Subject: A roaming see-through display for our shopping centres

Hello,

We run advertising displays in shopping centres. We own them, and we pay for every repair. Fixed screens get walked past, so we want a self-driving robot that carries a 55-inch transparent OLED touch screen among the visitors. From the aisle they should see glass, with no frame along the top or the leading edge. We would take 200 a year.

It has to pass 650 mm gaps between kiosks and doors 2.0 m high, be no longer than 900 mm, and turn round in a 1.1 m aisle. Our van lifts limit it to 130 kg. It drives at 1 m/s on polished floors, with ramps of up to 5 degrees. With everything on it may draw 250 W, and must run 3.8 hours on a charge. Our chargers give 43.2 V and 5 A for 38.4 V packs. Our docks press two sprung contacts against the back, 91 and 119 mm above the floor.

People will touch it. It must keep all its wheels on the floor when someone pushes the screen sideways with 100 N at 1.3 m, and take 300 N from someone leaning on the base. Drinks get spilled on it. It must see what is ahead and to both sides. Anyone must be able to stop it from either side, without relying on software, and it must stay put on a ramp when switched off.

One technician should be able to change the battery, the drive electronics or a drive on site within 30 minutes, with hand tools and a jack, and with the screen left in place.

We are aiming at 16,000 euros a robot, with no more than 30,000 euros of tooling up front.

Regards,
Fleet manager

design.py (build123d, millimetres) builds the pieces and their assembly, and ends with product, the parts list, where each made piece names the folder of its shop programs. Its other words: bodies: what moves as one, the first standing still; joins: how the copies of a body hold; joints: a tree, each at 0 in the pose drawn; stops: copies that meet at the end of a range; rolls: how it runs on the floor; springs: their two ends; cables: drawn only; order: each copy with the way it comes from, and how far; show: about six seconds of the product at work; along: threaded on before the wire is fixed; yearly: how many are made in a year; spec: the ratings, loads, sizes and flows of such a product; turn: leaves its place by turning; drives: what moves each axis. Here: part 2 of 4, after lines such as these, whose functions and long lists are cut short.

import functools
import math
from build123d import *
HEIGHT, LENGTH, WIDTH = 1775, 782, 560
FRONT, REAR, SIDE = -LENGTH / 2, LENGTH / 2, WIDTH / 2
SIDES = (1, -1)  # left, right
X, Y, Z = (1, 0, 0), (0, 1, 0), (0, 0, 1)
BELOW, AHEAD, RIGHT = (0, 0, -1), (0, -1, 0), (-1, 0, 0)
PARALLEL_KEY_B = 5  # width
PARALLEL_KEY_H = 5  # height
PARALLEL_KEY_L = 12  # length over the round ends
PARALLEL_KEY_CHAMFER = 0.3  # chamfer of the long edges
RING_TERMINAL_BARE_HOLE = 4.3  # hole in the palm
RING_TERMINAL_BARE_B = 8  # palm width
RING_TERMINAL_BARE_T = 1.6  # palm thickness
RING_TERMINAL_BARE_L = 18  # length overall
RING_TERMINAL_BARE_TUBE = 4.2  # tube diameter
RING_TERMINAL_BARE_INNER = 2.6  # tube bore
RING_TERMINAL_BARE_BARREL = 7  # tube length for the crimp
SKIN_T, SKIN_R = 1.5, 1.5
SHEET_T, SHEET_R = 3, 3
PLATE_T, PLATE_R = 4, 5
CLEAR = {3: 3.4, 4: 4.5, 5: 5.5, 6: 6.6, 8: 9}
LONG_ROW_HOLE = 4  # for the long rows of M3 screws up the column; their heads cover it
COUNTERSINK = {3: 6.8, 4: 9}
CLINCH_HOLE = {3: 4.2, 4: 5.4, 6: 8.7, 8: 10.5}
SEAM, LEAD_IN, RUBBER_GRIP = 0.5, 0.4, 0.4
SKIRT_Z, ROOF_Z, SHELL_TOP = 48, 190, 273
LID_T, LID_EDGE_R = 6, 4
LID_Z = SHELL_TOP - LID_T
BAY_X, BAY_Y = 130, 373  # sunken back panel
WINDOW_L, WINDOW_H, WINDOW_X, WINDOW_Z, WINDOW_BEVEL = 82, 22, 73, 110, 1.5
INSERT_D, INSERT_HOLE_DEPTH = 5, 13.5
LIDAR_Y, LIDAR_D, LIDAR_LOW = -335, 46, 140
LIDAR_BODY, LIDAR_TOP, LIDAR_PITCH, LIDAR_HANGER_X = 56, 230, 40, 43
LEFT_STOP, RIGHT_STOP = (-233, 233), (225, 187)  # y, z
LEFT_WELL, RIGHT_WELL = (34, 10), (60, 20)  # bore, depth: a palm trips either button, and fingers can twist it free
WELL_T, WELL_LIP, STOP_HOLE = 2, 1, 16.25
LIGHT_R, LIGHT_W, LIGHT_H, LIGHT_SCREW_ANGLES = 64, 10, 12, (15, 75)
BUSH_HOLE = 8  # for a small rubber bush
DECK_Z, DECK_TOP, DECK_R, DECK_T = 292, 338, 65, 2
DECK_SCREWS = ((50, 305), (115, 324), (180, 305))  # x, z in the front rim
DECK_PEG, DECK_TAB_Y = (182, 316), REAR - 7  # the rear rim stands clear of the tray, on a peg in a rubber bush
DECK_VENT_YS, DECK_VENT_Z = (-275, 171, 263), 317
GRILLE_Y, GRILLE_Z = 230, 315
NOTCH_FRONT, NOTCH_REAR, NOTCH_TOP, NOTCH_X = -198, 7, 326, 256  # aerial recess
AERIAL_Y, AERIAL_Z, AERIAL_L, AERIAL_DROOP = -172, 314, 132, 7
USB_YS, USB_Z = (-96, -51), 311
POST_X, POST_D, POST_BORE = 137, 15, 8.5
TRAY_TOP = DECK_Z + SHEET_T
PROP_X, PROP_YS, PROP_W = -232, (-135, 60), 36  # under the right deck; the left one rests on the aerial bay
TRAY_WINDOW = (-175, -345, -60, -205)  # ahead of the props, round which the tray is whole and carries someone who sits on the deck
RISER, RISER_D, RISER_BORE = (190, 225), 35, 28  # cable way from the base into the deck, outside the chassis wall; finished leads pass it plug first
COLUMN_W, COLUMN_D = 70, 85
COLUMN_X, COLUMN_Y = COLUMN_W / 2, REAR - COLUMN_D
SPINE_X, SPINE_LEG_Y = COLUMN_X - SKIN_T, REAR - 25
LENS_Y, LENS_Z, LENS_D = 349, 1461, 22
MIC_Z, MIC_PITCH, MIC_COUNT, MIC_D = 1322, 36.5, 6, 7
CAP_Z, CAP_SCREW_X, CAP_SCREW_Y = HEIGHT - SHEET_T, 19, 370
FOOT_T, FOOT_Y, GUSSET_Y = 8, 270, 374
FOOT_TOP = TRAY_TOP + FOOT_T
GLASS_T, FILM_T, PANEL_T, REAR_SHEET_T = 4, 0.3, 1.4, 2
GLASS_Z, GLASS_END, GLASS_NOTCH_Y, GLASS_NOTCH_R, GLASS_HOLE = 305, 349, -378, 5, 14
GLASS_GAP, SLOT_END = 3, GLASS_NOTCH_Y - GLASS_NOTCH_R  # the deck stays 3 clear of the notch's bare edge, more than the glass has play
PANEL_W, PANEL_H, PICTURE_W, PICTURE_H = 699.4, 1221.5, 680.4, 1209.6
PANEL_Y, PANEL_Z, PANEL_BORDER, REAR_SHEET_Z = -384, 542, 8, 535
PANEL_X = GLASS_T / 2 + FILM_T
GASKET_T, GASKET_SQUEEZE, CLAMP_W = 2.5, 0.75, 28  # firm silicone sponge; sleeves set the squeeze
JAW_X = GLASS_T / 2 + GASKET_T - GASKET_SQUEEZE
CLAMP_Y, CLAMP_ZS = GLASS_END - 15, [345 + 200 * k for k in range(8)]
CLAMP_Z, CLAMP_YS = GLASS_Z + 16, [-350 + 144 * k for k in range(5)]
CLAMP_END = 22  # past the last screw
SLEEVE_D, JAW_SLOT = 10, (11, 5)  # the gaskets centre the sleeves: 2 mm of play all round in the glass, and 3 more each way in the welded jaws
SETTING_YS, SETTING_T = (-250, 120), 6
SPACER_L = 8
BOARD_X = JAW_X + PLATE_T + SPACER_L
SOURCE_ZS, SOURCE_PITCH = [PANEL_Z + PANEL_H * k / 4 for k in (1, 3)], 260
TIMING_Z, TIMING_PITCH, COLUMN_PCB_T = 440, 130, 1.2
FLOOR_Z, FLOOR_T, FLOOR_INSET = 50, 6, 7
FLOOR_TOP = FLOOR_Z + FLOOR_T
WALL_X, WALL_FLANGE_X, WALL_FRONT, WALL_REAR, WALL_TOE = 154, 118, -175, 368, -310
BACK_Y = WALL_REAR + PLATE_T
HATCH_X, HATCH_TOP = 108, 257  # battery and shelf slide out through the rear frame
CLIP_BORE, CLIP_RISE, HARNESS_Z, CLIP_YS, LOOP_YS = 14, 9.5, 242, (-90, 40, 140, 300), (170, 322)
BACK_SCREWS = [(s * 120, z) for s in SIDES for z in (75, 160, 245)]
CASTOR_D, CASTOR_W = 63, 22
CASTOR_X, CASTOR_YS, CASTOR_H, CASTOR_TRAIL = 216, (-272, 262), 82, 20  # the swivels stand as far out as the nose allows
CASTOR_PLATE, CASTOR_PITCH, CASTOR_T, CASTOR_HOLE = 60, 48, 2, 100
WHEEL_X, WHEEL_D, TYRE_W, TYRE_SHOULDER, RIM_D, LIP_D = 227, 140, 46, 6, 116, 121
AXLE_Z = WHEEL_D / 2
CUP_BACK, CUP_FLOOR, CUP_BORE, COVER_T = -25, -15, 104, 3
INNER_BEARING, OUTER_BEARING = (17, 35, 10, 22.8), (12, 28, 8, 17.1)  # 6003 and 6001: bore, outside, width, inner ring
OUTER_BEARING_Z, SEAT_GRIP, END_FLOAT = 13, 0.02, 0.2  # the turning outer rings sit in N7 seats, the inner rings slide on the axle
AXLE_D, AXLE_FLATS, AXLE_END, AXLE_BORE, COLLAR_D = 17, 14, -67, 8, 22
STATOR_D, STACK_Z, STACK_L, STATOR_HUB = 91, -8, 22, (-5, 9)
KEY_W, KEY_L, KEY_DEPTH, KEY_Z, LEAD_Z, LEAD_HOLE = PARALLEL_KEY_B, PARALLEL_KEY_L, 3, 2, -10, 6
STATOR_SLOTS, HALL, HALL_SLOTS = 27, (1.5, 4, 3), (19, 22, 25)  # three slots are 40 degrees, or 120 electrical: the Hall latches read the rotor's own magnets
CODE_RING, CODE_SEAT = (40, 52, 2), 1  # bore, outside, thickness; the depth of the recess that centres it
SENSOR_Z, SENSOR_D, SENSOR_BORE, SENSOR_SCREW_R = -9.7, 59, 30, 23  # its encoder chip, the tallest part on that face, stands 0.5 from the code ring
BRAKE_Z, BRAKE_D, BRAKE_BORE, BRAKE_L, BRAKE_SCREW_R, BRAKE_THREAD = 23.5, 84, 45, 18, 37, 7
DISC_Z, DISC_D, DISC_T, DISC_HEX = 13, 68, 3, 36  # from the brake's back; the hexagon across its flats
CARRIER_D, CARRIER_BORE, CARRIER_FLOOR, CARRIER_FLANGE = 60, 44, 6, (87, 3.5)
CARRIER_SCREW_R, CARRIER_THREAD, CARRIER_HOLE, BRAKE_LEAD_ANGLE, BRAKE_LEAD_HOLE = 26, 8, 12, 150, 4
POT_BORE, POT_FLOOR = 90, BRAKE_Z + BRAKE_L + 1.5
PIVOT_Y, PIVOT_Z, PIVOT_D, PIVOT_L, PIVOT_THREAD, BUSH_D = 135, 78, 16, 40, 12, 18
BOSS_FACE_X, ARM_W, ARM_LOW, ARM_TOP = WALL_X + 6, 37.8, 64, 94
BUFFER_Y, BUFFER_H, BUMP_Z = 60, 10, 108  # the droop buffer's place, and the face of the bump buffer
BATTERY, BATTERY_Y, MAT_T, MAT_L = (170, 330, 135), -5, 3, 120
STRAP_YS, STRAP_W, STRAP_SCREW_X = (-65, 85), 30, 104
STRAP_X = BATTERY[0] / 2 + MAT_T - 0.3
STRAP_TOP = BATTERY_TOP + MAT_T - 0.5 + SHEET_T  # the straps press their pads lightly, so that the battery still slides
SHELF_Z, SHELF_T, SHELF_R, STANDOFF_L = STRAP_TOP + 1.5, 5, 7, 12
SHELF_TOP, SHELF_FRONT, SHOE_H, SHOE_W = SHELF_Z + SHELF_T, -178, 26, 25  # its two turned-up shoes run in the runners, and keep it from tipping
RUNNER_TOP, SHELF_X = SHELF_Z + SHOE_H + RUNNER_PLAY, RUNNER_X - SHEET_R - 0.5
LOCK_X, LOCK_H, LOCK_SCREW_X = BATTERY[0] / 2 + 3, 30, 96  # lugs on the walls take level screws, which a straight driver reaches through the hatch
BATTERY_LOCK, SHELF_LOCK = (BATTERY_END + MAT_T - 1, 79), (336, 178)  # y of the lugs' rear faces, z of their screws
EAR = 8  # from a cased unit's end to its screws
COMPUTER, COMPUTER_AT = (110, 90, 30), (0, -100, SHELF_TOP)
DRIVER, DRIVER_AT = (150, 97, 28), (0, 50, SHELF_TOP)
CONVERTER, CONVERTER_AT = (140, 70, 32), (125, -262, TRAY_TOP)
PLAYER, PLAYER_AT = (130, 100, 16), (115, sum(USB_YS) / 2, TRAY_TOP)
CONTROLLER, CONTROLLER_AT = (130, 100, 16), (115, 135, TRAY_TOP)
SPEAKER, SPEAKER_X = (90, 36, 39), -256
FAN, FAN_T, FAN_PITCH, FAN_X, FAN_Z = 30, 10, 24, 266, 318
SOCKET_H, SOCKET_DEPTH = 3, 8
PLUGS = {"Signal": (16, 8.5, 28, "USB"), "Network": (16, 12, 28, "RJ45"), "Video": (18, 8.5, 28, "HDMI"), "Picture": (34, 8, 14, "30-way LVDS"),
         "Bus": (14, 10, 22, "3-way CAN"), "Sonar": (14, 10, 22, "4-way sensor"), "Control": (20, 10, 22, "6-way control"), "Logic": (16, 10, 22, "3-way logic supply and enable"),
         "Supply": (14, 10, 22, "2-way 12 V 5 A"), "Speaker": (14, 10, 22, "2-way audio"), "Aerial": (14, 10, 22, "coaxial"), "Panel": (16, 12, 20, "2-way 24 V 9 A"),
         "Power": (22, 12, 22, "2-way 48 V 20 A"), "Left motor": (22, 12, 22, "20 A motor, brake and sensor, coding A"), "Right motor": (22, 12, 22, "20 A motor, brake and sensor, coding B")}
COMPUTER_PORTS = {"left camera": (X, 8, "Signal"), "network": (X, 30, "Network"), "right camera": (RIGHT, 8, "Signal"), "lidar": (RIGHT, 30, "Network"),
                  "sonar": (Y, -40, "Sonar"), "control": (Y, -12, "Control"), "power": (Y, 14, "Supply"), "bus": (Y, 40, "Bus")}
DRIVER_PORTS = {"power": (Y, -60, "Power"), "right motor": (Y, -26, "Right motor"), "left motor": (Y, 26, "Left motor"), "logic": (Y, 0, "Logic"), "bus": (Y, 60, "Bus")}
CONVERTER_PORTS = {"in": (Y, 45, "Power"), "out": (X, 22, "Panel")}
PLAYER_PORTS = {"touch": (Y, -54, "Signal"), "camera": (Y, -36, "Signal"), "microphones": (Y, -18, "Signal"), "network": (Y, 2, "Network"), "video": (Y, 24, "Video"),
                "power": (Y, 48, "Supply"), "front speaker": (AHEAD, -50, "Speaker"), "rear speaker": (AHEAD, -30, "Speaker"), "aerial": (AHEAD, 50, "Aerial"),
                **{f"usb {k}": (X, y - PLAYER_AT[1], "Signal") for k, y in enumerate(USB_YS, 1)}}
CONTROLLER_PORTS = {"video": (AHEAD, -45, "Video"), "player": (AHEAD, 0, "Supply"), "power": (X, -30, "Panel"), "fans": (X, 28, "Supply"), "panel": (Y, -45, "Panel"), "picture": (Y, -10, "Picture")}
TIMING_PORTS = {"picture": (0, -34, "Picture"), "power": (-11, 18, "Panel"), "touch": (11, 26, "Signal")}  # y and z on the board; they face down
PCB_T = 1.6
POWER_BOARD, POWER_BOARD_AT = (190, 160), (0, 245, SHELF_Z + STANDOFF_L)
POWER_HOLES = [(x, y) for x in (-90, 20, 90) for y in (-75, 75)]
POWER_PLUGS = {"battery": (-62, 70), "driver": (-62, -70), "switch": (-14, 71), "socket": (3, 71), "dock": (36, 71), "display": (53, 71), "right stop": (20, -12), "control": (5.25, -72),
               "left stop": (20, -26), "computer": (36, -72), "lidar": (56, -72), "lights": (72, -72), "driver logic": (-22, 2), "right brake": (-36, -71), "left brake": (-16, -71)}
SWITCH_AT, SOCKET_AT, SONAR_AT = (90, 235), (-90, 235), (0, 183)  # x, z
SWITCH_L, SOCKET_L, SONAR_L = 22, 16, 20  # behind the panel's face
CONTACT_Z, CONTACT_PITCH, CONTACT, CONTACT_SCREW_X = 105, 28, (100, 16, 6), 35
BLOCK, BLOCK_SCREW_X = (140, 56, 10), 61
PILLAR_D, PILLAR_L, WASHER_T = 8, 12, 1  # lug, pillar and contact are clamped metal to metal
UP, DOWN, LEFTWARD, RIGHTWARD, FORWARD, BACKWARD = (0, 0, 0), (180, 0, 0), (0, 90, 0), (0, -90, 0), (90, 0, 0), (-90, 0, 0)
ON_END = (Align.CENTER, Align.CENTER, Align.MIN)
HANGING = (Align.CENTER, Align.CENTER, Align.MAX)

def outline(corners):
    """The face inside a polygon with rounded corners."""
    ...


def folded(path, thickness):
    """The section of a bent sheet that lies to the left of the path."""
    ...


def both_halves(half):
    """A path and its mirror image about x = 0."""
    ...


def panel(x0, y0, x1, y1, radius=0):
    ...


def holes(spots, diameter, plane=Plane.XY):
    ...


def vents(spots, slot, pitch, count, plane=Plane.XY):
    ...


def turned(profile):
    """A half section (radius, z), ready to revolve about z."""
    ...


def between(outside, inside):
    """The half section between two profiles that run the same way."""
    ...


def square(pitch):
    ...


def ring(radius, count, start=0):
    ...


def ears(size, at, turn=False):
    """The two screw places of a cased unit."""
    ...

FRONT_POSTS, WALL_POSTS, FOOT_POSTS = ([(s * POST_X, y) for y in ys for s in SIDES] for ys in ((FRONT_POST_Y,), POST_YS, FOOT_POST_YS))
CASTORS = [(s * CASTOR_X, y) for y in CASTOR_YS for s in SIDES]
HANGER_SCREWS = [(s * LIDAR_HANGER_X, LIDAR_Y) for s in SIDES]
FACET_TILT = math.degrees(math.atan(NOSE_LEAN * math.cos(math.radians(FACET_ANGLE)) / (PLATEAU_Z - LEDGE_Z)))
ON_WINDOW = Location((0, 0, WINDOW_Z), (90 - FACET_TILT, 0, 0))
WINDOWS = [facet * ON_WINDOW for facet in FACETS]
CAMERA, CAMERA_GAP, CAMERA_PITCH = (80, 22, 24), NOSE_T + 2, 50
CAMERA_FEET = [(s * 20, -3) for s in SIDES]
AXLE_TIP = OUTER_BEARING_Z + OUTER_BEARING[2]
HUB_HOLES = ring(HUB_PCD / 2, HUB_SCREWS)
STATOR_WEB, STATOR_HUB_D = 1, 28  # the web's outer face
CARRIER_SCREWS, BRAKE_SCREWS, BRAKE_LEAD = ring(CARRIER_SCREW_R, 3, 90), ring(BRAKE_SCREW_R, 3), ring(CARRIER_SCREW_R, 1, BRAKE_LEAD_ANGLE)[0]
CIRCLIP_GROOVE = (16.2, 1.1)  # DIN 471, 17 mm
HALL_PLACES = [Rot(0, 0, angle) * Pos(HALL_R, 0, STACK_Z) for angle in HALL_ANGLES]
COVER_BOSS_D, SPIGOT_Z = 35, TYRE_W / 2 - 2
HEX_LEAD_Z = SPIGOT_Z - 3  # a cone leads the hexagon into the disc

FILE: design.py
def hub_cover_profile():
    """As turned, before the room for the brake is milled."""
    seat, boss, spigot, lip, mouth = (OUTER_BEARING[1] - SEAT_GRIP) / 2, COVER_BOSS_D / 2, CUP_BORE / 2 - 0.025, LIP_D / 2, TYRE_W / 2
    flange, pot, face = mouth + COVER_T, POT_BORE / 2 + COVER_T, POT_FLOOR + COVER_T
    return ([(boss, OUTER_BEARING_Z), (boss, HEX_LEAD_Z), (boss + 4, SPIGOT_Z), (spigot - 0.5, SPIGOT_Z), (spigot, SPIGOT_Z + 0.5), (spigot, mouth), (lip, mouth),
             (lip, flange - 0.8), (lip - 0.8, flange), (pot, flange), (pot, face - 1.5), (pot - 1.5, face)],
            [(seat + 0.5, OUTER_BEARING_Z), (seat, OUTER_BEARING_Z + 0.5), (seat, AXLE_TIP), (12, AXLE_TIP), (12, AXLE_TIP + 1), (0, AXLE_TIP + 1), (0, face)])


def make_hub_cover():
    with BuildPart() as cover:
        revolve(between(*hub_cover_profile()), Axis.Z)
        with BuildSketch(Plane.XY.offset(POT_FLOOR)):  # room for the brake, round the hexagon that turns its disc
            Circle(POT_BORE / 2)
            RegularPolygon(DISC_HEX / 2, 6, major_radius=False, mode=Mode.SUBTRACT)
        extrude(amount=HEX_LEAD_Z - POT_FLOOR, mode=Mode.SUBTRACT)
        extrude(holes(HUB_HOLES, CLEAR[3]), amount=TYRE_W, mode=Mode.SUBTRACT)
    return cover.part


def brake_carrier_profile():
    """The stator's hub centres it."""
    neck, flange, under, pilot, floor = CARRIER_D / 2, CARRIER_FLANGE[0] / 2, BRAKE_Z - CARRIER_FLANGE[1], STATOR_HUB_D / 2 + 0.025, STATOR_WEB + CARRIER_FLOOR
    return ([(neck - 0.5, STATOR_WEB), (neck, STATOR_WEB + 0.5), (neck, under), (flange, under), (flange, BRAKE_Z)],
            [(pilot + 0.5, STATOR_WEB), (pilot, STATOR_WEB + 0.5), (pilot, floor), (CARRIER_BORE / 2, floor), (CARRIER_BORE / 2, BRAKE_Z)])


def make_brake_carrier():
    with BuildPart() as carrier:
        revolve(between(*brake_carrier_profile()), Axis.Z)
        for spots, diameter, depth in ((CARRIER_SCREWS, 4, CARRIER_THREAD), (CARRIER_SCREWS, 3.3, CARRIER_HOLE), ([BRAKE_LEAD], BRAKE_LEAD_HOLE, BRAKE_Z)):
            extrude(holes(spots, diameter, Plane.XY.offset(STATOR_WEB)), amount=depth, mode=Mode.SUBTRACT)
        with Locations(*[Location((x, y, BRAKE_Z - CARRIER_FLANGE[1]), DOWN) for x, y in BRAKE_SCREWS]):
            CounterSinkHole(CLEAR[4] / 2, COUNTERSINK[4] / 2, counter_sink_angle=90)
    return carrier.part


def make_tyre():
    with BuildPart() as tyre:
        revolve(turned([(RIM_D / 2, -TYRE_W / 2), (WHEEL_D / 2, -TYRE_W / 2, TYRE_SHOULDER), (WHEEL_D / 2, TYRE_W / 2, TYRE_SHOULDER), (RIM_D / 2, TYRE_W / 2)]), Axis.Z)
    return tyre.part


def make_sensor_board():
    with BuildPart() as board:
        with BuildSketch():
            Circle(SENSOR_D / 2)
            Circle(SENSOR_BORE / 2, mode=Mode.SUBTRACT)
            add(holes(ring(SENSOR_SCREW_R, 3), 3.2), mode=Mode.SUBTRACT)
        extrude(amount=PCB_T)
    return board.part


# Battery hold-down, electronics and back panel
def make_battery_pad():
    with BuildPart() as pad:
        with BuildSketch():
            RectangleRounded(MAT_L, STRAP_W, 3)
        extrude(amount=MAT_T)
    return pad.part


def make_battery_strap():
    half, top = STRAP_X + SHEET_T, STRAP_TOP - FLOOR_TOP
    with BuildPart() as strap:
        with BuildSketch(Plane.XZ):
            add(folded(both_halves([(STRAP_SCREW_X + 10, SHEET_T), (half, SHEET_T, SHEET_R), (half, top, SHEET_R + SHEET_T)]), SHEET_T))
        extrude(amount=STRAP_W / 2, both=True)
        extrude(holes([(s * STRAP_SCREW_X, 0) for s in SIDES], CLEAR[5]), amount=top, mode=Mode.SUBTRACT)
    return strap.part


def make_lock_lug():
    """x is the robot's; y = 0 lies on its screw."""
    with BuildPart() as lug:
        with BuildSketch():
            add(outline([(LOCK_X, -LOCK_H / 2, 3), (WALL_X - PLATE_T, -LOCK_H / 2), (WALL_X - PLATE_T, LOCK_H / 2), (LOCK_X, LOCK_H / 2, 3)]))
            add(holes([(LOCK_SCREW_X, 0)], 5), mode=Mode.SUBTRACT)
        extrude(amount=-PLATE_T)
    return lug.part


def make_battery_stop():
    """A bar across the battery's end; its pad presses the battery against the bulkhead."""
    with BuildPart() as stop:
        with BuildSketch():
            RectangleRounded(2 * (HATCH_X - 3), LOCK_H, 3)
            add(holes([(s * LOCK_SCREW_X, 0) for s in SIDES], CLEAR[5]), mode=Mode.SUBTRACT)
        extrude(amount=PLATE_T)
    return stop.part


BOARD_POSTS = [(POWER_BOARD_AT[0] + x, POWER_BOARD_AT[1] + y) for x, y in POWER_HOLES]
SHELF_UNIT_SCREWS = ears(COMPUTER, COMPUTER_AT) + ears(DRIVER, DRIVER_AT)


def make_shelf():
    """A drawer: it slides in its runners, on the bends of its shoes first, until its rear tabs meet the lugs. The battery slides out between the tabs."""
    tab, rear, screw_z, root = HATCH_X - 3, SHELF_LOCK[0] + SHELF_T, SHELF_LOCK[1] - SHELF_Z, SHELF_R + SHELF_T + 3
    with BuildPart() as shelf:
        with BuildSketch(Plane.YZ):
            add(folded([(rear, screw_z - 9), (rear, SHELF_T, SHELF_R + SHELF_T), (SHELF_FRONT + SHELF_T, SHELF_T, SHELF_R), (SHELF_FRONT + SHELF_T, SHOE_H)], SHELF_T))
        extrude(amount=SHELF_X, both=True)
        with BuildSketch():
            add(outline(both_halves([(SHELF_X - SHOE_W, SHELF_FRONT + root, 2), (SHELF_X - SHOE_W, FRONT), (SHELF_X, FRONT), (SHELF_X, rear - root, 3), (tab, rear - root, 2),
                                     (tab, REAR), (LOCK_X, REAR), (LOCK_X, rear - root, 2)])))
            for window in ((-45, -135, 45, -8), (-60, 15, 60, 150), (-75, 185, 75, 300)):
                add(panel(*window, 10), mode=Mode.SUBTRACT)
            for spots, diameter in ((SHELF_UNIT_SCREWS, 3), (BOARD_POSTS, CLINCH_HOLE[3])):
                add(holes(spots, diameter), mode=Mode.SUBTRACT)
        extrude(amount=2 * LOCK_H, both=True, mode=Mode.INTERSECT)
        extrude(holes([(s * LOCK_SCREW_X, screw_z) for s in SIDES], CLEAR[5], Plane.XZ), amount=-REAR, mode=Mode.SUBTRACT)
    return shelf.part


def make_power_board():
    with BuildPart() as board:
        with BuildSketch():
            Rectangle(*POWER_BOARD)
            add(holes(POWER_HOLES, 3.2), mode=Mode.SUBTRACT)
        extrude(amount=PCB_T)
    return board.part


CONTACT_ZS = [CONTACT_Z + s * CONTACT_PITCH / 2 for s in SIDES]


def make_back_panel():
    with BuildPart() as back:
        with BuildSketch(Plane.XZ):
            add(panel(1.5 - BAY_X, FLOOR_Z, BAY_X - 1.5, LID_Z - 1, 2))
            with Locations((0, CONTACT_Z)):  # the contacts' screws and lugs stay clear of the steel
                RectangleRounded(2 * CONTACT_SCREW_X + 24, CONTACT_PITCH + 20, 5, mode=Mode.SUBTRACT)
            for spots, diameter in ((BACK_SCREWS + [(s * BLOCK_SCREW_X, CONTACT_Z) for s in SIDES], CLEAR[4]), ([SWITCH_AT, SOCKET_AT, SONAR_AT], 20.2)):
                add(holes(spots, diameter), mode=Mode.SUBTRACT)
            add(vents([(0, 151)], (30, 3), (35, 7), (5, 4)), mode=Mode.SUBTRACT)
        extrude(amount=-SKIN_T)
    return back.part


def make_contact_block():
    with BuildPart() as block:
        with BuildSketch():
            RectangleRounded(*BLOCK[:2], 6)
            with GridLocations(2 * CONTACT_SCREW_X, CONTACT_PITCH, 2, 2):
                Circle(CLEAR[4] / 2, mode=Mode.SUBTRACT)
            add(holes([(0, s * CONTACT_PITCH / 2) for s in SIDES], PILLAR_D + 0.5), mode=Mode.SUBTRACT)
            add(holes([(s * BLOCK_SCREW_X, 0) for s in SIDES], 4), mode=Mode.SUBTRACT)
        extrude(amount=BLOCK[2])
    return block.part


def make_dock_contact():
    with BuildPart() as contact:
        with BuildSketch():
            RectangleRounded(*CONTACT[:2], 4)
            add(holes([(k * CONTACT_SCREW_X, 0) for k in (-1, 0, 1)], 4), mode=Mode.SUBTRACT)
        extrude(amount=CONTACT[2])
    return contact.part


def make_camera_bracket():
    tilt, depth = math.radians(FACET_TILT), CAMERA_GAP + CAMERA[2] + PLATE_T
    back_y, back_z, over = depth * math.cos(tilt), WINDOW_Z - depth * math.sin(tilt), CAMERA[1] / 2 + 2
    with BuildPart() as bracket:
        with BuildSketch(Plane.YZ):
            add(folded([(CAMERA_FEET[0][1] - 10, FLOOR_TOP), (back_y - (back_z - FLOOR_TOP) * math.tan(tilt), FLOOR_TOP, PLATE_R + PLATE_T),
                        (back_y + over * math.sin(tilt), back_z + over * math.cos(tilt))], PLATE_T))
        extrude(amount=CAMERA_PITCH / 2 + 8, both=True)
        extrude(holes(CAMERA_FEET, 4), amount=FLOOR_TOP + PLATE_T, mode=Mode.SUBTRACT)
        with BuildSketch(Plane(ON_WINDOW)):
            add(holes([(s * CAMERA_PITCH / 2, 0) for s in SIDES], CLEAR[3]))
            with Locations((0, CAMERA[1] / 2)):  # open at the top: the camera's lead lies in sideways
                SlotCenterToCenter(CAMERA[1], 16, rotation=90)
        extrude(amount=-2 * depth, mode=Mode.SUBTRACT)
    return bracket.part


def make_lidar_hanger():
    """A hat over the lidar's base, z = 0; its brims lie under the recess's roof."""
    half, brim = LIDAR_BODY / 2 + 3.5, ROOF_Z - LIDAR_TOP
    with BuildPart() as hanger:
        with BuildSketch(Plane.XZ):
            add(folded(both_halves([(LIDAR_HANGER_X + 7, brim), (half, brim, SKIN_R), (half, SKIN_T, SKIN_R + SKIN_T)]), SKIN_T))
        extrude(amount=LIDAR_BODY / 2, both=True)
        for spots, diameter in ((square(LIDAR_PITCH) + [(x, 0) for x, _ in HANGER_SCREWS], CLEAR[3]), ([(0, 0)], 30)):
            extrude(holes(spots, diameter), amount=LIDAR_BODY, both=True, mode=Mode.SUBTRACT)
    return hanger.part


FAN_YS = DECK_VENT_YS[1:]
FAN_SCREWS = [(y + s * FAN_PITCH / 2, FAN_Z + s * FAN_PITCH / 2) for y in FAN_YS for s in SIDES]
FAN_FEET = [(FAN_X - 17, sum(FAN_YS) / 2 + s * 20) for s in SIDES]
SPEAKERS = [(SPEAKER_X, s * GRILLE_Y, TRAY_TOP) for s in (-1, 1)]
DECK_UNIT_SCREWS = ears(CONVERTER, CONVERTER_AT) + ears(PLAYER, PLAYER_AT) + ears(CONTROLLER, CONTROLLER_AT) + [spot for at in SPEAKERS for spot in ears(SPEAKER, at, turn=True)]
SOURCE_SCREWS, TIMING_SCREWS = [(CLAMP_Y, z + k * SOURCE_PITCH) for z in SOURCE_ZS for k in (-1, 0, 1)], [(CLAMP_Y, TIMING_Z + s * TIMING_PITCH / 2) for s in SIDES]
FOOT_CLAMPS, COLUMN_CLAMPS = [(y, CLAMP_Z) for y in CLAMP_YS], [(CLAMP_Y, z) for z in CLAMP_ZS]
LENS_EAR, MIC_EAR, MIC_W = 21, 104, 14
SENSOR_SCREW_ZS = [z + s * ear for z, ear in ((LENS_Z, LENS_EAR), (MIC_Z, MIC_EAR)) for s in SIDES]


def post_profile():
    r, length = POST_D / 2, DECK_Z - SHELL_TOP
    return [(r - 0.3, 0), (r, 0.3), (r, length - 0.3), (r - 0.3, length)], [(POST_BORE / 2, 0), (POST_BORE / 2, length)]


def make_deck_post():
    with BuildPart() as post:
        revolve(between(*post_profile()), Axis.Z)
    return post.part


def make_deck_tray():
    """Its front flange places the deck's halves along the robot; its rear tabs stand clear of them."""
    front, bend, top, tab_x = FRONT + SKIN_T, SHEET_R + SHEET_T, DECK_TOP - 6, DECK_PEG[0]
    with BuildPart() as tray:
        with BuildSketch(Plane.YZ):
            add(folded([(front, top), (front, DECK_Z, bend), (DECK_TAB_Y, DECK_Z, bend), (DECK_TAB_Y, top)], SHEET_T))
        extrude(amount=SIDE, both=True)
        with BuildSketch():
            add(panel(4 - SIDE, -300, SIDE - 4, 300, 8))  # the corners stay open over the lights' screws
            add(panel(-tab_x - 18, FRONT, tab_x + 18, DECK_TAB_Y - bend - 2))
            for s in SIDES:
                add(panel(s * (tab_x - 18), 0, s * (tab_x + 18), REAR))
            add(panel(NOTCH_X - SKIN_T, NOTCH_FRONT - 21, WIDTH, NOTCH_REAR + 21, 4), mode=Mode.SUBTRACT)
            add(panel(*TRAY_WINDOW, 20), mode=Mode.SUBTRACT)
            for spots, diameter in ((FRONT_POSTS + WALL_POSTS + FOOT_POSTS, CLEAR[8]), ([RISER], RISER_D), (DECK_UNIT_SCREWS + FAN_FEET, 3)):
                add(holes(spots, diameter), mode=Mode.SUBTRACT)
        extrude(amount=DECK_TOP, mode=Mode.INTERSECT)
        extrude(holes(both_halves(list(DECK_SCREWS)), 3, Plane.XZ), amount=LENGTH, mode=Mode.SUBTRACT)
        extrude(holes(both_halves([DECK_PEG]), BUSH_HOLE, Plane.XZ), amount=-LENGTH, mode=Mode.SUBTRACT)
    return tray.part


def make_deck_prop():
    """The deck's top rests on it."""
    with BuildPart() as prop:
        extrude(Plane.XZ * panel(-PROP_W / 2, 0, PROP_W / 2, DECK_TOP - DECK_T - TRAY_TOP), amount=SHEET_T / 2, both=True)
    return prop.part


def make_glass_angle():
    front, rear = CLAMP_YS[0] - CLAMP_END, CLAMP_YS[-1] + CLAMP_END
    with BuildPart() as angle:
        with BuildSketch(Plane.XZ.offset(-front)):
            add(folded([(-JAW_X - 36, TRAY_TOP), (-JAW_X, TRAY_TOP, PLATE_R + PLATE_T), (-JAW_X, CLAMP_Z + CLAMP_W / 2)], PLATE_T))
        extrude(amount=front - rear)
        with BuildSketch(Plane.YZ), Locations(*FOOT_CLAMPS):
            SlotOverall(*JAW_SLOT)
        extrude(amount=-COLUMN_W, mode=Mode.SUBTRACT)
    return angle.part


def make_clamp_strip(screws, hole, thickness, board_holes=()):
    """A bar or gasket along x, centred on its row of clamp screws."""
    middle = (screws[0] + screws[-1]) / 2
    with BuildPart() as strip:
        with BuildSketch():
            RectangleRounded(screws[-1] - screws[0] + 2 * CLAMP_END, CLAMP_W, 2)
            add(holes([(at - middle, 0) for at in screws], hole), mode=Mode.SUBTRACT)
            for spots, diameter in board_holes:
                add(holes([(z - middle, 0) for _, z in spots], diameter), mode=Mode.SUBTRACT)
        extrude(amount=thickness)
    return strip.part


def make_foot_bar():
    return make_clamp_strip(CLAMP_YS, 4, PLATE_T)


def make_foot_gasket():
    """It rises to the deck's top and runs on into the column, so that it seals the whole slot."""
    with BuildPart() as gasket:
        with BuildSketch(Plane.YZ):
            add(panel(SLOT_END + 1, CLAMP_Z - CLAMP_W / 2, CLAMP_Y - CLAMP_W / 2, DECK_TOP, 1))
            add(holes(FOOT_CLAMPS, SLEEVE_D), mode=Mode.SUBTRACT)
        extrude(amount=GASKET_T)
    return gasket.part


def make_column_bar():
    """Flat under the source boards, so that it slides in well clear of its gasket; their spacers follow."""
    return make_clamp_strip(CLAMP_ZS, 4, PLATE_T, ((SOURCE_SCREWS, 3), (TIMING_SCREWS, CLINCH_HOLE[3])))


def make_column_gasket():
    return make_clamp_strip(CLAMP_ZS, SLEEVE_D, GASKET_T)


def make_setting_block():
    with BuildPart() as block:
        with BuildSketch():
            RectangleRounded(80, GLASS_Z - TRAY_TOP, 1)
        extrude(amount=SETTING_T / 2, both=True)
    return block.part


def make_column_foot():
    half, rear = POST_X + 15, REAR - 6
    with BuildPart() as foot:
        with BuildSketch():
            add(outline(both_halves([(half, FOOT_Y, 10), (half, rear, 10), (COLUMN_X, rear), (COLUMN_X, REAR, 2)])))
            add(holes(FOOT_POSTS, CLEAR[8]), mode=Mode.SUBTRACT)
        extrude(amount=FOOT_T)
    return foot.part


def make_gusset():
    rise = DECK_TOP - 6 - FOOT_TOP
    with BuildPart() as gusset:
        extrude(Plane.XZ * outline([(0, 0), (85, 0), (85, 6), (10, rise), (0, rise)]), amount=PLATE_T / 2, both=True)
    return gusset.part


def make_glass_fin():
    """The fixed jaw of the column's clamp; it also stiffens the spine."""
    with BuildPart() as fin:
        with BuildSketch(Plane.YZ):
            add(panel(CLAMP_Y - CLAMP_W / 2 - 2, FOOT_TOP, REAR - SHEET_T, CAP_Z - PLATE_T))
            with Locations(*COLUMN_CLAMPS):
                SlotOverall(*JAW_SLOT, mode=Mode.SUBTRACT)
            add(holes([(LENS_Y, z) for z in SENSOR_SCREW_ZS], 3), mode=Mode.SUBTRACT)
        extrude(amount=-PLATE_T)
    return fin.part


def make_cap_seat():
    half = SPINE_X - SHEET_T
    with BuildPart() as seat:
        with BuildSketch():
            add(panel(-half, GLASS_END + 6, half, REAR - SHEET_T, SHEET_R + 1))
            add(holes([(s * CAP_SCREW_X, CAP_SCREW_Y) for s in SIDES], 3), mode=Mode.SUBTRACT)
        extrude(amount=PLATE_T)
    return seat.part


def make_fan_bracket():
    front, rear = FAN_YS[0] - FAN / 2 - 4, FAN_YS[1] + FAN / 2 + 4
    with BuildPart() as bracket:
        with BuildSketch(Plane.XZ.offset(-front)):
            add(folded([(FAN_X - 25, TRAY_TOP), (FAN_X, TRAY_TOP, SKIN_R + SKIN_T), (FAN_X, DECK_TOP - 2.5)], SKIN_T))
        extrude(amount=front - rear)
        extrude(holes(FAN_FEET, CLEAR[3]), amount=DECK_TOP, mode=Mode.SUBTRACT)
        extrude(holes(FAN_SCREWS, CLEAR[3], Plane.YZ), amount=WIDTH, mode=Mode.SUBTRACT)
        extrude(vents([(y, FAN_Z) for y in FAN_YS], (FAN - 4, 4.5), (0, 6.2), (1, 3), Plane.YZ), amount=WIDTH, mode=Mode.SUBTRACT)  # finger guard
    return bracket.part


# Standard parts
def sleeve(bore, outside, low, high):
    with BuildPart() as part:
        revolve(turned([(bore / 2, low), (outside / 2, low), (outside / 2, high), (bore / 2, high)]), Axis.Z)
    return part.part


def flanged(bore, shank, length, flange, height):
    """A bush or clinch nut: the shank goes down from z = 0, the flange stands on it."""
    with BuildPart() as part:
        revolve(turned([(bore / 2, -length), (shank / 2, -length), (shank / 2, 0), (flange / 2, 0), (flange / 2, height), (bore / 2, height)]), Axis.Z)
    return part.part


def screw(d, length, head, top, key, key_depth):
    with BuildPart() as part:
        revolve(turned([(0, -length), (0.4 * d, -length), (d / 2, 0.1 * d - length), *head, (0, top)]), Axis.Z)
        with BuildSketch(Plane.XY.offset(top)):
            RegularPolygon(key / 2, 6, major_radius=False)
        extrude(amount=-key_depth, mode=Mode.SUBTRACT)
    return part.part


@functools.cache
def make_button_screw(d, length):  # ISO 7380
    head, top, key = {3: (5.7, 1.65, 2), 4: (7.6, 2.2, 2.5), 5: (9.5, 2.75, 3), 6: (10.5, 3.3, 4)}[d]
    return screw(d, length, [(d / 2, 0), (head / 2, 0), (head / 2, 0.2 * top), (0.38 * head, 0.7 * top), (0.24 * head, top)], top, key, 0.6 * top)


@functools.cache
def make_cap_screw(length):  # ISO 4762 M8
    return screw(8, length, [(4, 0), (6.5, 0), (6.5, 7.2), (5.8, 8)], 8, 6, 4.4)


@functools.cache
def make_countersunk_screw(d, length):  # ISO 10642
    return screw(d, length, [(d / 2, -0.62 * d), (1.12 * d, 0)], 0, {3: 2, 4: 2.5}[d], 0.44 * d)


def make_sensor_screw():  # M3 x 6, wafer head
    return screw(3, 6, [(1.5, 0), (3, 0), (3, 0.8), (2.8, 1)], 1, 1.5, 1.2)

def make_clamp_screw():  # ISO 7380-2 M4 x 20; its flange spans the jaw's slot
    return screw(4, 20, [(2, 0), (4.7, 0), (4.7, 0.8), (3.4, 0.8), (2.8, 1.7), (1.8, 2.2)], 2.2, 2.5, 1.3)


def make_fan_screw():  # 2.9 x 9.5, thread forming
    return screw(2.9, 9.5, [(1.45, 0), (2.75, 0), (2.75, 1.4), (1.8, 2.4)], 2.4, 2, 1.2)


def make_pivot_screw():  # ISO 7379; z = 0 is the shoulder's end
    r = PIVOT_D / 2 - 0.02
    return screw(12, 18, [(6, -4), (4.8, -4), (4.8, 0), (r, 0), (r, PIVOT_L), (12, PIVOT_L), (12, PIVOT_L + 9), (11, PIVOT_L + 10)], PIVOT_L + 10, 8, 6.6)


def make_pivot_bush():
    return flanged(PIVOT_D + 0.04, BUSH_D, 11, 24, 1)


@functools.cache
def make_clinch_nut(d):
    return flanged(d, CLINCH_HOLE[d], *{3: (0.9, 6.3, 1.5), 4: (0.9, 7.9, 2), 6: (0.9, 11, 4), 8: (1.4, 12.7, 5.5)}[d])


@functools.cache
def make_standoff(length):
    return sleeve(3, CLINCH_HOLE[3], 0, length)


def make_brass_insert():
    return sleeve(4, INSERT_D, -8, 0)


def make_lead_bush():
    return flanged(4, BUSH_HOLE + RUBBER_GRIP, LID_T, 11, 1.5)


def make_axle_seal():
    return flanged(6, AXLE_BORE + RUBBER_GRIP, 10, 12, 2)


def make_lead_sleeve():
    return sleeve(4.6, LEAD_HOLE + RUBBER_GRIP, AXLE_BORE / 2 + 0.5, COLLAR_D / 2 + 0.5)


def make_glass_sleeve():
    return sleeve(4.3, SLEEVE_D, 0, 2 * JAW_X)


def make_board_spacer():
    return sleeve(3.2, 6, 0, SPACER_L)


def make_contact_pillar():
    return sleeve(4.3, PILLAR_D, -PILLAR_L, 0)


def make_spring_washer():  # DIN 6796, pressed flat
    return sleeve(4.3, 9, 0, WASHER_T)


def make_inner_ring(bore, outside, width, land):
    return sleeve(bore, land, 0, width)


def make_outer_ring(bore, outside, width, land):
    """With its balls and seals, which lie back from the faces."""
    r, race = outside / 2, outside / 2 - 2.6
    with BuildPart() as outer:
        revolve(turned([(land / 2 + 0.05, 0.3), (race, 0.3), (race, 0), (r, 0), (r, width), (race, width), (race, width - 0.3), (land / 2 + 0.05, width - 0.3)]), Axis.Z)
    return outer.part


def make_parallel_key_key():
    with BuildPart() as key:
        with BuildSketch():
            SlotOverall(PARALLEL_KEY_L, PARALLEL_KEY_B)
        extrude(amount=PARALLEL_KEY_H)
        chamfer(key.faces().sort_by(Axis.Z)[0].edges() + key.faces().sort_by(Axis.Z)[-1].edges(), PARALLEL_KEY_CHAMFER)
    return key.part


def make_circlip():
    with BuildPart() as clip:
        with BuildSketch():
            with Locations((-0.5, 0)):
                Circle(10)
            with Locations((10, 2.4), (10, -2.4)):
                Circle(2.1)
            Circle(CIRCLIP_GROOVE[0] / 2, mode=Mode.SUBTRACT)
            add(panel(0, -0.5, 14, 0.5), mode=Mode.SUBTRACT)
        extrude(amount=1)
    return clip.part


def make_buffer():
    with BuildPart() as buffer:
        revolve(turned([(0, -FLOOR_T), (3, -FLOOR_T), (3, 0), (10, 0), (10, 2), (8, BUFFER_H), (0, BUFFER_H)]), Axis.Z)
    return buffer.part


def make_riser_bush():
    return flanged(RISER_BORE, RISER_D + RUBBER_GRIP, 7, RISER_D + 5, 2)


def make_cable_clip():
    """The cables run along y."""
    with BuildPart() as clip:
        Box(18, 16, 1.5, align=ON_END)
        with BuildSketch(Plane.XZ), Locations((0, CLIP_RISE)):
            Circle(CLIP_BORE / 2 + 1.4)
            Circle(CLIP_BORE / 2, mode=Mode.SUBTRACT)
            Rectangle(1, CLIP_BORE, align=(Align.CENTER, Align.MIN), mode=Mode.SUBTRACT)
        extrude(amount=4, both=True)
    return clip.part


def make_ring_terminal_bare_lug():
    end = RING_TERMINAL_BARE_L - RING_TERMINAL_BARE_B / 2
    with BuildPart() as lug:
        with BuildSketch():
            Circle(RING_TERMINAL_BARE_B / 2)
            with Locations((RING_TERMINAL_BARE_B / 4, 0)):
                Rectangle(RING_TERMINAL_BARE_B / 2 + 0.2, RING_TERMINAL_BARE_B)
            Circle(RING_TERMINAL_BARE_HOLE / 2, mode=Mode.SUBTRACT)
        extrude(amount=RING_TERMINAL_BARE_T)
        with BuildSketch(Plane.YZ.offset(RING_TERMINAL_BARE_B / 2)):  # the flat palm opens into the tube
            with Locations((0, RING_TERMINAL_BARE_T / 2)):
                RectangleRounded(RING_TERMINAL_BARE_B, RING_TERMINAL_BARE_T, 0.2 * RING_TERMINAL_BARE_T)
        with BuildSketch(Plane.YZ.offset(end - RING_TERMINAL_BARE_BARREL)):
            with Locations((0, RING_TERMINAL_BARE_TUBE / 2)):
                RectangleRounded(RING_TERMINAL_BARE_TUBE, RING_TERMINAL_BARE_TUBE, RING_TERMINAL_BARE_TUBE / 2 - 0.02)  # as good as round
        loft()
        with BuildSketch(Plane.YZ.offset(end - RING_TERMINAL_BARE_BARREL)):
            with Locations((0, RING_TERMINAL_BARE_TUBE / 2)):
                Circle(RING_TERMINAL_BARE_TUBE / 2)
        extrude(amount=RING_TERMINAL_BARE_BARREL)
        with BuildSketch(Plane.YZ.offset(end)):
            with Locations((0, RING_TERMINAL_BARE_TUBE / 2)):
                Circle(RING_TERMINAL_BARE_INNER / 2)
        extrude(amount=-RING_TERMINAL_BARE_BARREL, mode=Mode.SUBTRACT)
        with Locations((end - RING_TERMINAL_BARE_BARREL + 1.3, 0, RING_TERMINAL_BARE_TUBE)):
            Cylinder(0.8, RING_TERMINAL_BARE_TUBE, mode=Mode.SUBTRACT)  # to see that the wire is home
    return lug.part


@functools.cache
def make_panel_nut(d):
    with BuildPart() as nut:
        with BuildSketch():
            RegularPolygon(d / 2 + 2, 6, major_radius=False)
            Circle(d / 2, mode=Mode.SUBTRACT)
        extrude(amount=-3)
    return nut.part


# Castor: z = 0 is the top of its plate, and the wheel's axle runs along x
CASTOR_AXLE = (0, -CASTOR_TRAIL, CASTOR_D / 2 - CASTOR_H)


def make_castor_plate():
    with BuildPart() as plate:
        with BuildSketch():
            RectangleRounded(CASTOR_PLATE, CASTOR_PLATE, 5)
            add(holes(square(CASTOR_PITCH), 6.4), mode=Mode.SUBTRACT)
        extrude(amount=-CASTOR_T)
        revolve(turned([(0, -14.5), (6, -14.5), (6, -12.2), (4, -12.2), (4, -5.8), (19, -5.8), (15, -CASTOR_T), (0, -CASTOR_T)]), Axis.Z)  # upper race and king pin
    return plate.part


def make_castor_fork():
    crown, half = -10, CASTOR_W / 2 + 2
    _, y, z = CASTOR_AXLE
    with BuildPart() as fork:
        with BuildSketch(Plane.XZ):
            add(folded(both_halves([(half + CASTOR_T, -CASTOR_H), (half + CASTOR_T, crown, 4)]), CASTOR_T))
        extrude(amount=CASTOR_D, both=True)
        extrude(Plane.YZ * outline([(y - 9, z - 8, 6), (y + 7, z - 8, 6), (20, crown - 10), (20, 0), (-20, 0), (-20, crown - 10)]), amount=CASTOR_D, both=True, mode=Mode.INTERSECT)
        with Locations((0, 0, crown)):  # lower race
            Cone(20, 19, 4, align=ON_END)
        Hole(4.1)
        with Locations(CASTOR_AXLE):  # riveted axle
            Cylinder(3, 2 * half, rotation=LEFTWARD)
            with Locations(*[(s * (half + CASTOR_T + 1), 0, 0) for s in SIDES]):
                Cylinder(5, 2, rotation=LEFTWARD)
    return fork.part


def make_castor_wheel():
    r, half = CASTOR_D / 2, CASTOR_W / 2
    side = [(3.1, half + 1.8), (8, half + 1.8), (8, half - 4), (r - 10, half - 4), (r - 10, half), (r, half, 8)]
    with BuildPart() as wheel:
        revolve(turned(side + [(c[0], -c[1], *c[2:]) for c in side[::-1]]), Axis.Z)
    return wheel.part


# Motor kit: 27 slots, 30 poles
def make_stator():
    r, bore, hub, yoke = STATOR_D / 2, AXLE_D / 2 + 0.015, STATOR_HUB_D / 2, 31
    with BuildPart() as stator:
        with BuildSketch(Plane.XY.offset(STACK_Z)):
            Circle(r)
            Circle(yoke - 0.5, mode=Mode.SUBTRACT)
            with PolarLocations(r, STATOR_SLOTS):
                Rectangle(4, 2, mode=Mode.SUBTRACT)
        extrude(amount=STACK_L)
        with Locations(*HALL_PLACES):  # notches for the Hall latches
            Box(HALL[0], HALL[1] + 0.1, HALL[2], align=ON_END, mode=Mode.SUBTRACT)
            Box(HALL[0], HALL[1] + 0.1, HALL[2], align=(Align.MIN, Align.CENTER, Align.MIN), mode=Mode.SUBTRACT)
        revolve(turned([(bore, STATOR_HUB[0]), (yoke, STATOR_HUB[0]), (yoke, STATOR_WEB), (hub, STATOR_WEB), (hub, STATOR_HUB[1]), (bore, STATOR_HUB[1])]), Axis.Z)  # web and hub
        extrude(holes(ring(SENSOR_SCREW_R, 3), 6, Plane.XY.offset(SENSOR_Z)), amount=STATOR_HUB[0] - SENSOR_Z)
        for spots, diameter in ((ring(SENSOR_SCREW_R, 3), 3), (CARRIER_SCREWS, CLEAR[4]), ([BRAKE_LEAD], BRAKE_LEAD_HOLE)):
            extrude(holes(spots, diameter), amount=STACK_L, both=True, mode=Mode.SUBTRACT)
        extrude(panel(0, -KEY_W / 2, AXLE_D / 2 + 2.3, KEY_W / 2), amount=STACK_L, both=True, mode=Mode.SUBTRACT)
    return stator.part


def make_windings():
    """The coils' ends on one face of the stack."""
    with BuildPart() as windings:
        with BuildSketch():
            with PolarLocations(37.5, STATOR_SLOTS, start_angle=180 / STATOR_SLOTS):
                Rectangle(11, 6.4)
        extrude(amount=4.5)
        add(sleeve(63, 67, 0, 2.5))
    return windings.part


def make_magnet_ring():
    with BuildPart() as magnets:
        with BuildSketch():
            Circle(CUP_BORE / 2 - 0.03)  # room for the glue
            Circle(STATOR_D / 2 + 0.6, mode=Mode.SUBTRACT)
            with PolarLocations(STATOR_D / 2 + 1.5, 30):
                Rectangle(3, 0.8, mode=Mode.SUBTRACT)
        extrude(amount=STACK_L + 2)
    return magnets.part


def make_hall_latch():
    with BuildPart() as latch:
        Box(*HALL, align=ON_END)
    return latch.part


def make_encoder_ring():
    """One incremental track, so it needs centring but no clocking."""
    bore, outside, thickness = CODE_RING
    with BuildPart() as code:
        add(sleeve(bore, outside, 0, thickness))
        chamfer(code.edges().filter_by(GeomType.CIRCLE).group_by(SortBy.RADIUS)[-1], LEAD_IN)
    return code.part


def make_brake_body():
    """Magnet, coil, springs and armature, with the end plate on three pillars; z = 0 is its back."""
    with BuildPart() as body:
        add(sleeve(BRAKE_BORE, BRAKE_D, 0, BRAKE_L))
        add(sleeve(BRAKE_BORE - 1, BRAKE_D + 1, DISC_Z - 0.1, DISC_Z + DISC_T + 0.1), mode=Mode.SUBTRACT)  # lifted, it leaves the disc 0.1 on each side
        extrude(holes(ring(BRAKE_D / 2 - 4, 3, 60), 6), amount=BRAKE_L)
        extrude(holes(BRAKE_SCREWS, 4), amount=BRAKE_THREAD, mode=Mode.SUBTRACT)
    return body.part


def make_brake_disc():
    with BuildPart() as disc:
        with BuildSketch():
            Circle(DISC_D / 2)
            RegularPolygon(DISC_HEX / 2 + 0.075, 6, major_radius=False, mode=Mode.SUBTRACT)
        extrude(amount=DISC_T)
    return disc.part


def port_place(size, way, offset):
    """A socket's mouth in its case; z points out of it and y up."""
    out = Vector(way)
    spot = Vector(out.X * size[0] / 2 + abs(out.Y) * offset, out.Y * size[1] / 2 + abs(out.X) * offset, size[2] / 2)
    return Plane(spot, Vector(Z).cross(out), out).location


def timing_port(y, z, kind):
    """The same on the timing board."""
    return Plane((COLUMN_PCB_T + 1 + PLUGS[kind][1] / 2, y, z), Y, BELOW).location


SONAR_PORT = Location((0, 0, -SONAR_L), DOWN)


def plug_nose(kind):
    """Two cut corners keep it from turning over."""
    x, y, code = PLUGS[kind][0] / 2 - 2, PLUGS[kind][1] / 2 - 2, list(PLUGS).index(kind)
    with BuildSketch() as nose:
        add(outline(both_halves([(x - 1, -y), (x, 1 - y), (x, y)])))
        with Locations((code // 2 - 3.25, y * (-1) ** code)):
            Rectangle(1, 2 * y, mode=Mode.SUBTRACT)
    return nose.sketch


@functools.cache
def make_plug(kind):
    """z = 0 is the socket's mouth."""
    width, height, length, _ = PLUGS[kind]
    with BuildPart() as plug:
        with BuildSketch():
            RectangleRounded(width, height, 2)
        extrude(amount=length)
        extrude(plug_nose(kind), amount=-SOCKET_DEPTH, dir=Z)
    return plug.part


def cased_unit(size, ports, fins=0):
    """A case with two mounting ears, and keyed sockets in its sides."""
    length, width, height = size
    with BuildPart() as unit:
        with BuildSketch():
            RectangleRounded(length, width, 4)
        extrude(amount=height)
        with BuildSketch():
            RectangleRounded(length + 2 * EAR + 12, 24, 3)
            add(holes(ears(size, (0, 0)), CLEAR[3]), mode=Mode.SUBTRACT)
        extrude(amount=2)
        if fins:
            with Locations((0, 0, height)), GridLocations(0, 7, 1, fins):
                Box(0.55 * length, 4, 8, mode=Mode.SUBTRACT)
        for way, offset, kind in ports.values():
            extrude(port_place(size, way, offset) * plug_nose(kind), amount=-SOCKET_DEPTH, dir=way, mode=Mode.SUBTRACT)
    return unit.part


def make_computer():
    return cased_unit(COMPUTER, COMPUTER_PORTS, 6)


def make_motor_driver():
    return cased_unit(DRIVER, DRIVER_PORTS, 7)


def make_converter():
    return cased_unit(CONVERTER, CONVERTER_PORTS, 4)


def make_media_player():
    return cased_unit(PLAYER, PLAYER_PORTS, 7)


def make_display_controller():
    return cased_unit(CONTROLLER, CONTROLLER_PORTS, 7)


def make_speaker():
    with BuildPart() as speaker:
        Box(*SPEAKER, align=ON_END)
        with BuildSketch():
            RectangleRounded(SPEAKER[0] + 2 * EAR + 12, 20, 3)
            add(holes(ears(SPEAKER, (0, 0)), CLEAR[3]), mode=Mode.SUBTRACT)
        extrude(amount=2)
        with Locations(Location((0, SPEAKER[1] / 2, GRILLE_Z - TRAY_TOP), FORWARD)):
            Cone(16, 6, 6, align=ON_END, mode=Mode.SUBTRACT)
    return speaker.part


def make_battery():
    with BuildPart() as battery:
        Box(*BATTERY, align=ON_END)
        fillet(battery.edges(), 5)
        with BuildSketch(Plane.XY.offset(70)), Locations((0, BATTERY[1] / 2)):  # pull handle
            RectangleRounded(100, 60, 12)
            RectangleRounded(84, 46, 5, mode=Mode.SUBTRACT)
        extrude(amount=12)
        with Locations((POWER_PLUGS["battery"][0], BATTERY[1] / 2, 100)):  # XT60 socket
            Box(20, 12, 12)
    return battery.part


def make_lidar():
    """It hangs from its base, z = 0."""
    base = LIDAR_TOP - ROOF_Z
    with BuildPart() as lidar:
        Cylinder(LIDAR_D / 2, LIDAR_TOP - LIDAR_LOW, align=HANGING)
        fillet(lidar.edges().group_by(Axis.Z)[0], 3)
        with BuildSketch():
            RectangleRounded(LIDAR_BODY, LIDAR_BODY, 5)
        extrude(amount=-base)
        Box(24, 14, SOCKET_H, align=ON_END)
        Box(21, 11, SOCKET_H, align=ON_END, mode=Mode.SUBTRACT)
        extrude(holes(square(LIDAR_PITCH), 3), amount=-7, mode=Mode.SUBTRACT)
    return lidar.part


def make_depth_camera():
    """It looks along +z from its back, z = 0."""
    with BuildPart() as camera:
        with BuildSketch():
            RectangleRounded(*CAMERA[:2], 8)
        extrude(amount=CAMERA[2])
        extrude(holes([(x, 0) for x in (-25, -8, 8, 25)], 10, Plane.XY.offset(CAMERA[2])), amount=-1, mode=Mode.SUBTRACT)
        extrude(holes([(s * CAMERA_PITCH / 2, 0) for s in SIDES], 3), amount=7, mode=Mode.SUBTRACT)
    return camera.part


def make_stop_body():
    with BuildPart() as body:
        revolve(turned([(0, -28), (7.7, -28), (7.7, -9.5), (8, -9.5), (8, 0), (10, 0), (10, 5, 1.2), (6.7, 5), (6.7, -1), (0, -1)]), Axis.Z)
        with Locations((0, 0, -31)), GridLocations(7, 7, 2, 2):
            Box(2.8, 0.5, 6)
    return body.part


def make_stop_head():
    with BuildPart() as head:
        revolve(turned([(0, 4.2), (6.6, 4.2), (6.6, 13), (15, 13, 1.5), (15, 27, 4), (0, 27)]), Axis.Z)
    return head.part


def panel_unit(thread, behind, bezel, rise):
    """A round unit for one panel hole; z = 0 is the panel's face."""
    with BuildPart() as unit:
        revolve(turned([(0, -behind), (thread / 2, -behind), (thread / 2, 0), (bezel / 2, 0), (bezel / 2, rise, 0.8), (0, rise)]), Axis.Z)
    return unit.part


def make_main_switch():
    with BuildPart() as switch:
        add(panel_unit(20, SWITCH_L, 26, 3))
        extrude(Plane.YZ * outline([(-8, 3), (8, 3), (8, 8), (0, 5.5), (-8, 4)]), amount=6, both=True)
    return switch.part


def make_charge_socket():
    with BuildPart() as socket:
        add(panel_unit(20, SOCKET_L, 24, 10))
        with Locations((0, 0, 2)):
            Cylinder(8, 8, align=ON_END, mode=Mode.SUBTRACT)
            with PolarLocations(4, 3, 90):  # plus, minus, and the pin that the charger's plug bridges to minus
                Cylinder(1.5, 6, align=ON_END)
    return socket.part


def make_sonar():
    with BuildPart() as sonar:
        add(panel_unit(20, SONAR_L, 25, 2.5))
        add(sleeve(14, 16, 1.8, 3), mode=Mode.SUBTRACT)
        extrude(SONAR_PORT * plug_nose("Sonar"), amount=SOCKET_DEPTH, dir=Z, mode=Mode.SUBTRACT)
    return sonar.part


def make_usb_socket():
    with BuildPart() as socket:
        add(panel_unit(14, 16, 18, 2))
        with Locations((0, 0, 2)):
            Box(5, 12.2, 16, mode=Mode.SUBTRACT)
    return socket.part


AERIAL_KNUCKLE = 19  # from the recess's back wall


def make_aerial_base():
    with BuildPart() as base:
        add(panel_unit(6.35, 10, 11, AERIAL_KNUCKLE + 6))
        with Locations(Location((0, 0, AERIAL_KNUCKLE), BACKWARD)):
            Cylinder(4, 10, align=ON_END, mode=Mode.SUBTRACT)
    return base.part


def make_aerial_whip():
    with BuildPart() as whip:
        revolve(turned([(0, 1), (3, 1), (3, 7), (4.5, 9), (3, AERIAL_L, 2.5), (0, AERIAL_L)]), Axis.Z)
    return whip.part


def make_light_strip():
    with BuildPart() as strip:
        revolve(turned([(LIGHT_R - LIGHT_W - 2, 1), (LIGHT_R - LIGHT_W, 1), (LIGHT_R - LIGHT_W, LIGHT_H - 1), (LIGHT_R - LIGHT_W - 2, LIGHT_H - 1)]), Axis.Z, 90)
    return strip.part


def make_fan():
    with BuildPart() as fan:
        with BuildSketch():
            RectangleRounded(FAN, FAN, 2.5)
            Circle(FAN / 2 - 1, mode=Mode.SUBTRACT)
            add(holes(square(FAN_PITCH), 2.3), mode=Mode.SUBTRACT)
            Circle(8)
        extrude(amount=FAN_T)
        with Locations((0, 0, FAN_T / 2)), PolarLocations(11, 7):
            Box(7, 7, 0.8, rotation=(40, 0, 0))
    return fan.part


def make_source_board():
    """A source driver board with the chip-on-film tabs that are bonded to the panel's ledge."""
    ledge, edge, top = PANEL_X + PANEL_T, PANEL_Y + PANEL_W, BOARD_X + COLUMN_PCB_T
    with BuildPart() as board:
        with BuildSketch(Plane.YZ.offset(BOARD_X)):
            add(panel(CLAMP_Y - 13, -SOURCE_PITCH - 25, CLAMP_Y + 17, SOURCE_PITCH + 25, 2))
            add(holes([(CLAMP_Y, k * SOURCE_PITCH) for k in (-1, 0, 1)], LONG_ROW_HOLE), mode=Mode.SUBTRACT)
        extrude(amount=COLUMN_PCB_T)
        with BuildSketch(*[Plane.XY.offset(z) for z in (-225, -75, 75, 225)]):
            add(folded([(top, CLAMP_Y - 9), (top, edge + 2), (ledge, edge + 2), (ledge, edge - 5)], 0.3))
        extrude(amount=22, both=True)
    return board.part


def make_timing_board():
    with BuildPart() as board:
        with BuildSketch(Plane.YZ):
            RectangleRounded(44, TIMING_PITCH + 14, 2)
            add(holes([(0, s * TIMING_PITCH / 2) for s in SIDES], 3.2), mode=Mode.SUBTRACT)
        extrude(amount=COLUMN_PCB_T)
        for z, width, height, rise in ((-13, 18, 18, 0.8), (46, 36, 7, 3)):  # its chip, and the socket of the source boards' ribbons
            extrude(Plane.YZ * (Pos(0, z) * panel(-width / 2, -height / 2, width / 2, height / 2)), amount=COLUMN_PCB_T + rise, dir=X)
        for y, z, kind in TIMING_PORTS.values():
            with Locations(timing_port(y, z, kind)):
                Box(PLUGS[kind][0] + 2, PLUGS[kind][1] + 2, SOCKET_DEPTH + 2, align=HANGING)
            extrude(timing_port(y, z, kind) * plug_nose(kind), amount=SOCKET_DEPTH, dir=Z, mode=Mode.SUBTRACT)
    return board.part


FIN_TO_COVER = SPINE_X - JAW_X - PLATE_T


def make_column_camera():
    with BuildPart() as camera:
        with BuildSketch():
            RectangleRounded(2 * LENS_EAR + 9, 20, 2)
            add(holes([(s * LENS_EAR, 0) for s in SIDES], CLEAR[3]), mode=Mode.SUBTRACT)
        extrude(amount=2)
        Box(30, 24, 12, align=ON_END)
        revolve(turned([(0, 0), (LENS_D / 2 - 0.5, 0), (LENS_D / 2 - 0.5, FIN_TO_COVER + SKIN_T), (7, FIN_TO_COVER + SKIN_T), (5, FIN_TO_COVER - 1), (0, FIN_TO_COVER)]), Axis.Z)
    return camera.part


def make_microphone_bar():
    with BuildPart() as bar:
        with BuildSketch():
            RectangleRounded(2 * MIC_EAR + 9, MIC_W, 2)
            add(holes([(s * MIC_EAR, 0) for s in SIDES], CLEAR[3]), mode=Mode.SUBTRACT)
        extrude(amount=2)
        Box(2 * MIC_EAR - 10, MIC_W, 10, align=ON_END)
        with GridLocations(MIC_PITCH, 0, MIC_COUNT, 1):
            Cylinder(5, FIN_TO_COVER, align=ON_END)
    return bar.part


# Places of the sub-assemblies, left before right
OUTWARD = (LEFTWARD, RIGHTWARD)
HUBS = [Location((s * WHEEL_X, 0, AXLE_Z), way) for s, way in zip(SIDES, OUTWARD)]
PIVOTS = [Location((s * BOSS_FACE_X, PIVOT_Y, PIVOT_Z), way) for s, way in zip(SIDES, OUTWARD)]
CASTOR_PLACES = [Pos(x, y, CASTOR_H) for x, y in CASTORS]
WELLS = [Location((s * SIDE, *spot), way) for s, spot, way in zip(SIDES, (LEFT_STOP, RIGHT_STOP), OUTWARD)]
STOPS = [well * Pos(0, 0, WELL_LIP - depth) for well, (_, depth) in zip(WELLS, (LEFT_WELL, RIGHT_WELL))]
CAMERAS = [window * Pos(0, 0, -CAMERA_GAP - CAMERA[2]) for window in WINDOWS]
PANEL_Y_FACE = BACK_Y + SKIN_T
BACK_UNITS = [Location((x, PANEL_Y_FACE, z), BACKWARD) for x, z in (SWITCH_AT, SOCKET_AT, SONAR_AT)]
BAY_UNITS = [Location((NOTCH_X, y, z), LEFTWARD) for y, z in ((AERIAL_Y, AERIAL_Z), *[(y, USB_Z) for y in USB_YS])]
FIN_BACK = -JAW_X - PLATE_T
COLUMN_CLIP_Y, COLUMN_CLIP_ZS = 375, (450, 800, 1150)
LUGS = [Plane((0, PANEL_Y_FACE + BLOCK[2] - PILLAR_L, z), (-1, 0, 0), (0, -1, 0)).location for z in CONTACT_ZS]
LUG_WIRE_X, LUG_WIRE_Y = RING_TERMINAL_BARE_B / 2 - RING_TERMINAL_BARE_L, LUGS[0].position.Y - RING_TERMINAL_BARE_TUBE / 2
LOCKS = [Location((0, y, z), BACKWARD) for y, z in (BATTERY_LOCK, SHELF_LOCK)]
LOCK_SCREWS = [(s * LOCK_SCREW_X, 0) for s in SIDES]
GASKET_XS = (-GLASS_T / 2 - GASKET_T, GLASS_T / 2)
UNITS = {"Navigation computer": (COMPUTER, COMPUTER_AT, COMPUTER_PORTS), "Motor driver": (DRIVER, DRIVER_AT, DRIVER_PORTS), "Converter": (CONVERTER, CONVERTER_AT, CONVERTER_PORTS),
         "Media player": (PLAYER, PLAYER_AT, PLAYER_PORTS), "Display controller": (CONTROLLER, CONTROLLER_AT, CONTROLLER_PORTS)}
TIMING_PLACE = Pos(BOARD_X, CLAMP_Y, TIMING_Z)
SOCKETS = {**{(name, port): (Pos(spot) * port_place(size, way, offset), way, kind) for name, (size, spot, ports) in UNITS.items() for port, (way, offset, kind) in ports.items()},
           **{("Timing board", port): (TIMING_PLACE * timing_port(y, z, kind), BELOW, kind) for port, (y, z, kind) in TIMING_PORTS.items()},
           ("Ultrasonic sensor", "lead"): (BACK_UNITS[2] * SONAR_PORT, AHEAD, "Sonar")}


def plugs(kind):
    return [place * make_plug(kind) for place, _, fitted in SOCKETS.values() if fitted == kind]


def on_foot_clamp(x):
    return Plane((x, sum(CLAMP_YS) / len(CLAMP_YS), CLAMP_Z), (0, 1, 0), (1, 0, 0)).location


def on_column_clamp(x):
    return Plane((x, CLAMP_Y, sum(CLAMP_ZS) / len(CLAMP_ZS)), (0, 0, 1), (1, 0, 0)).location
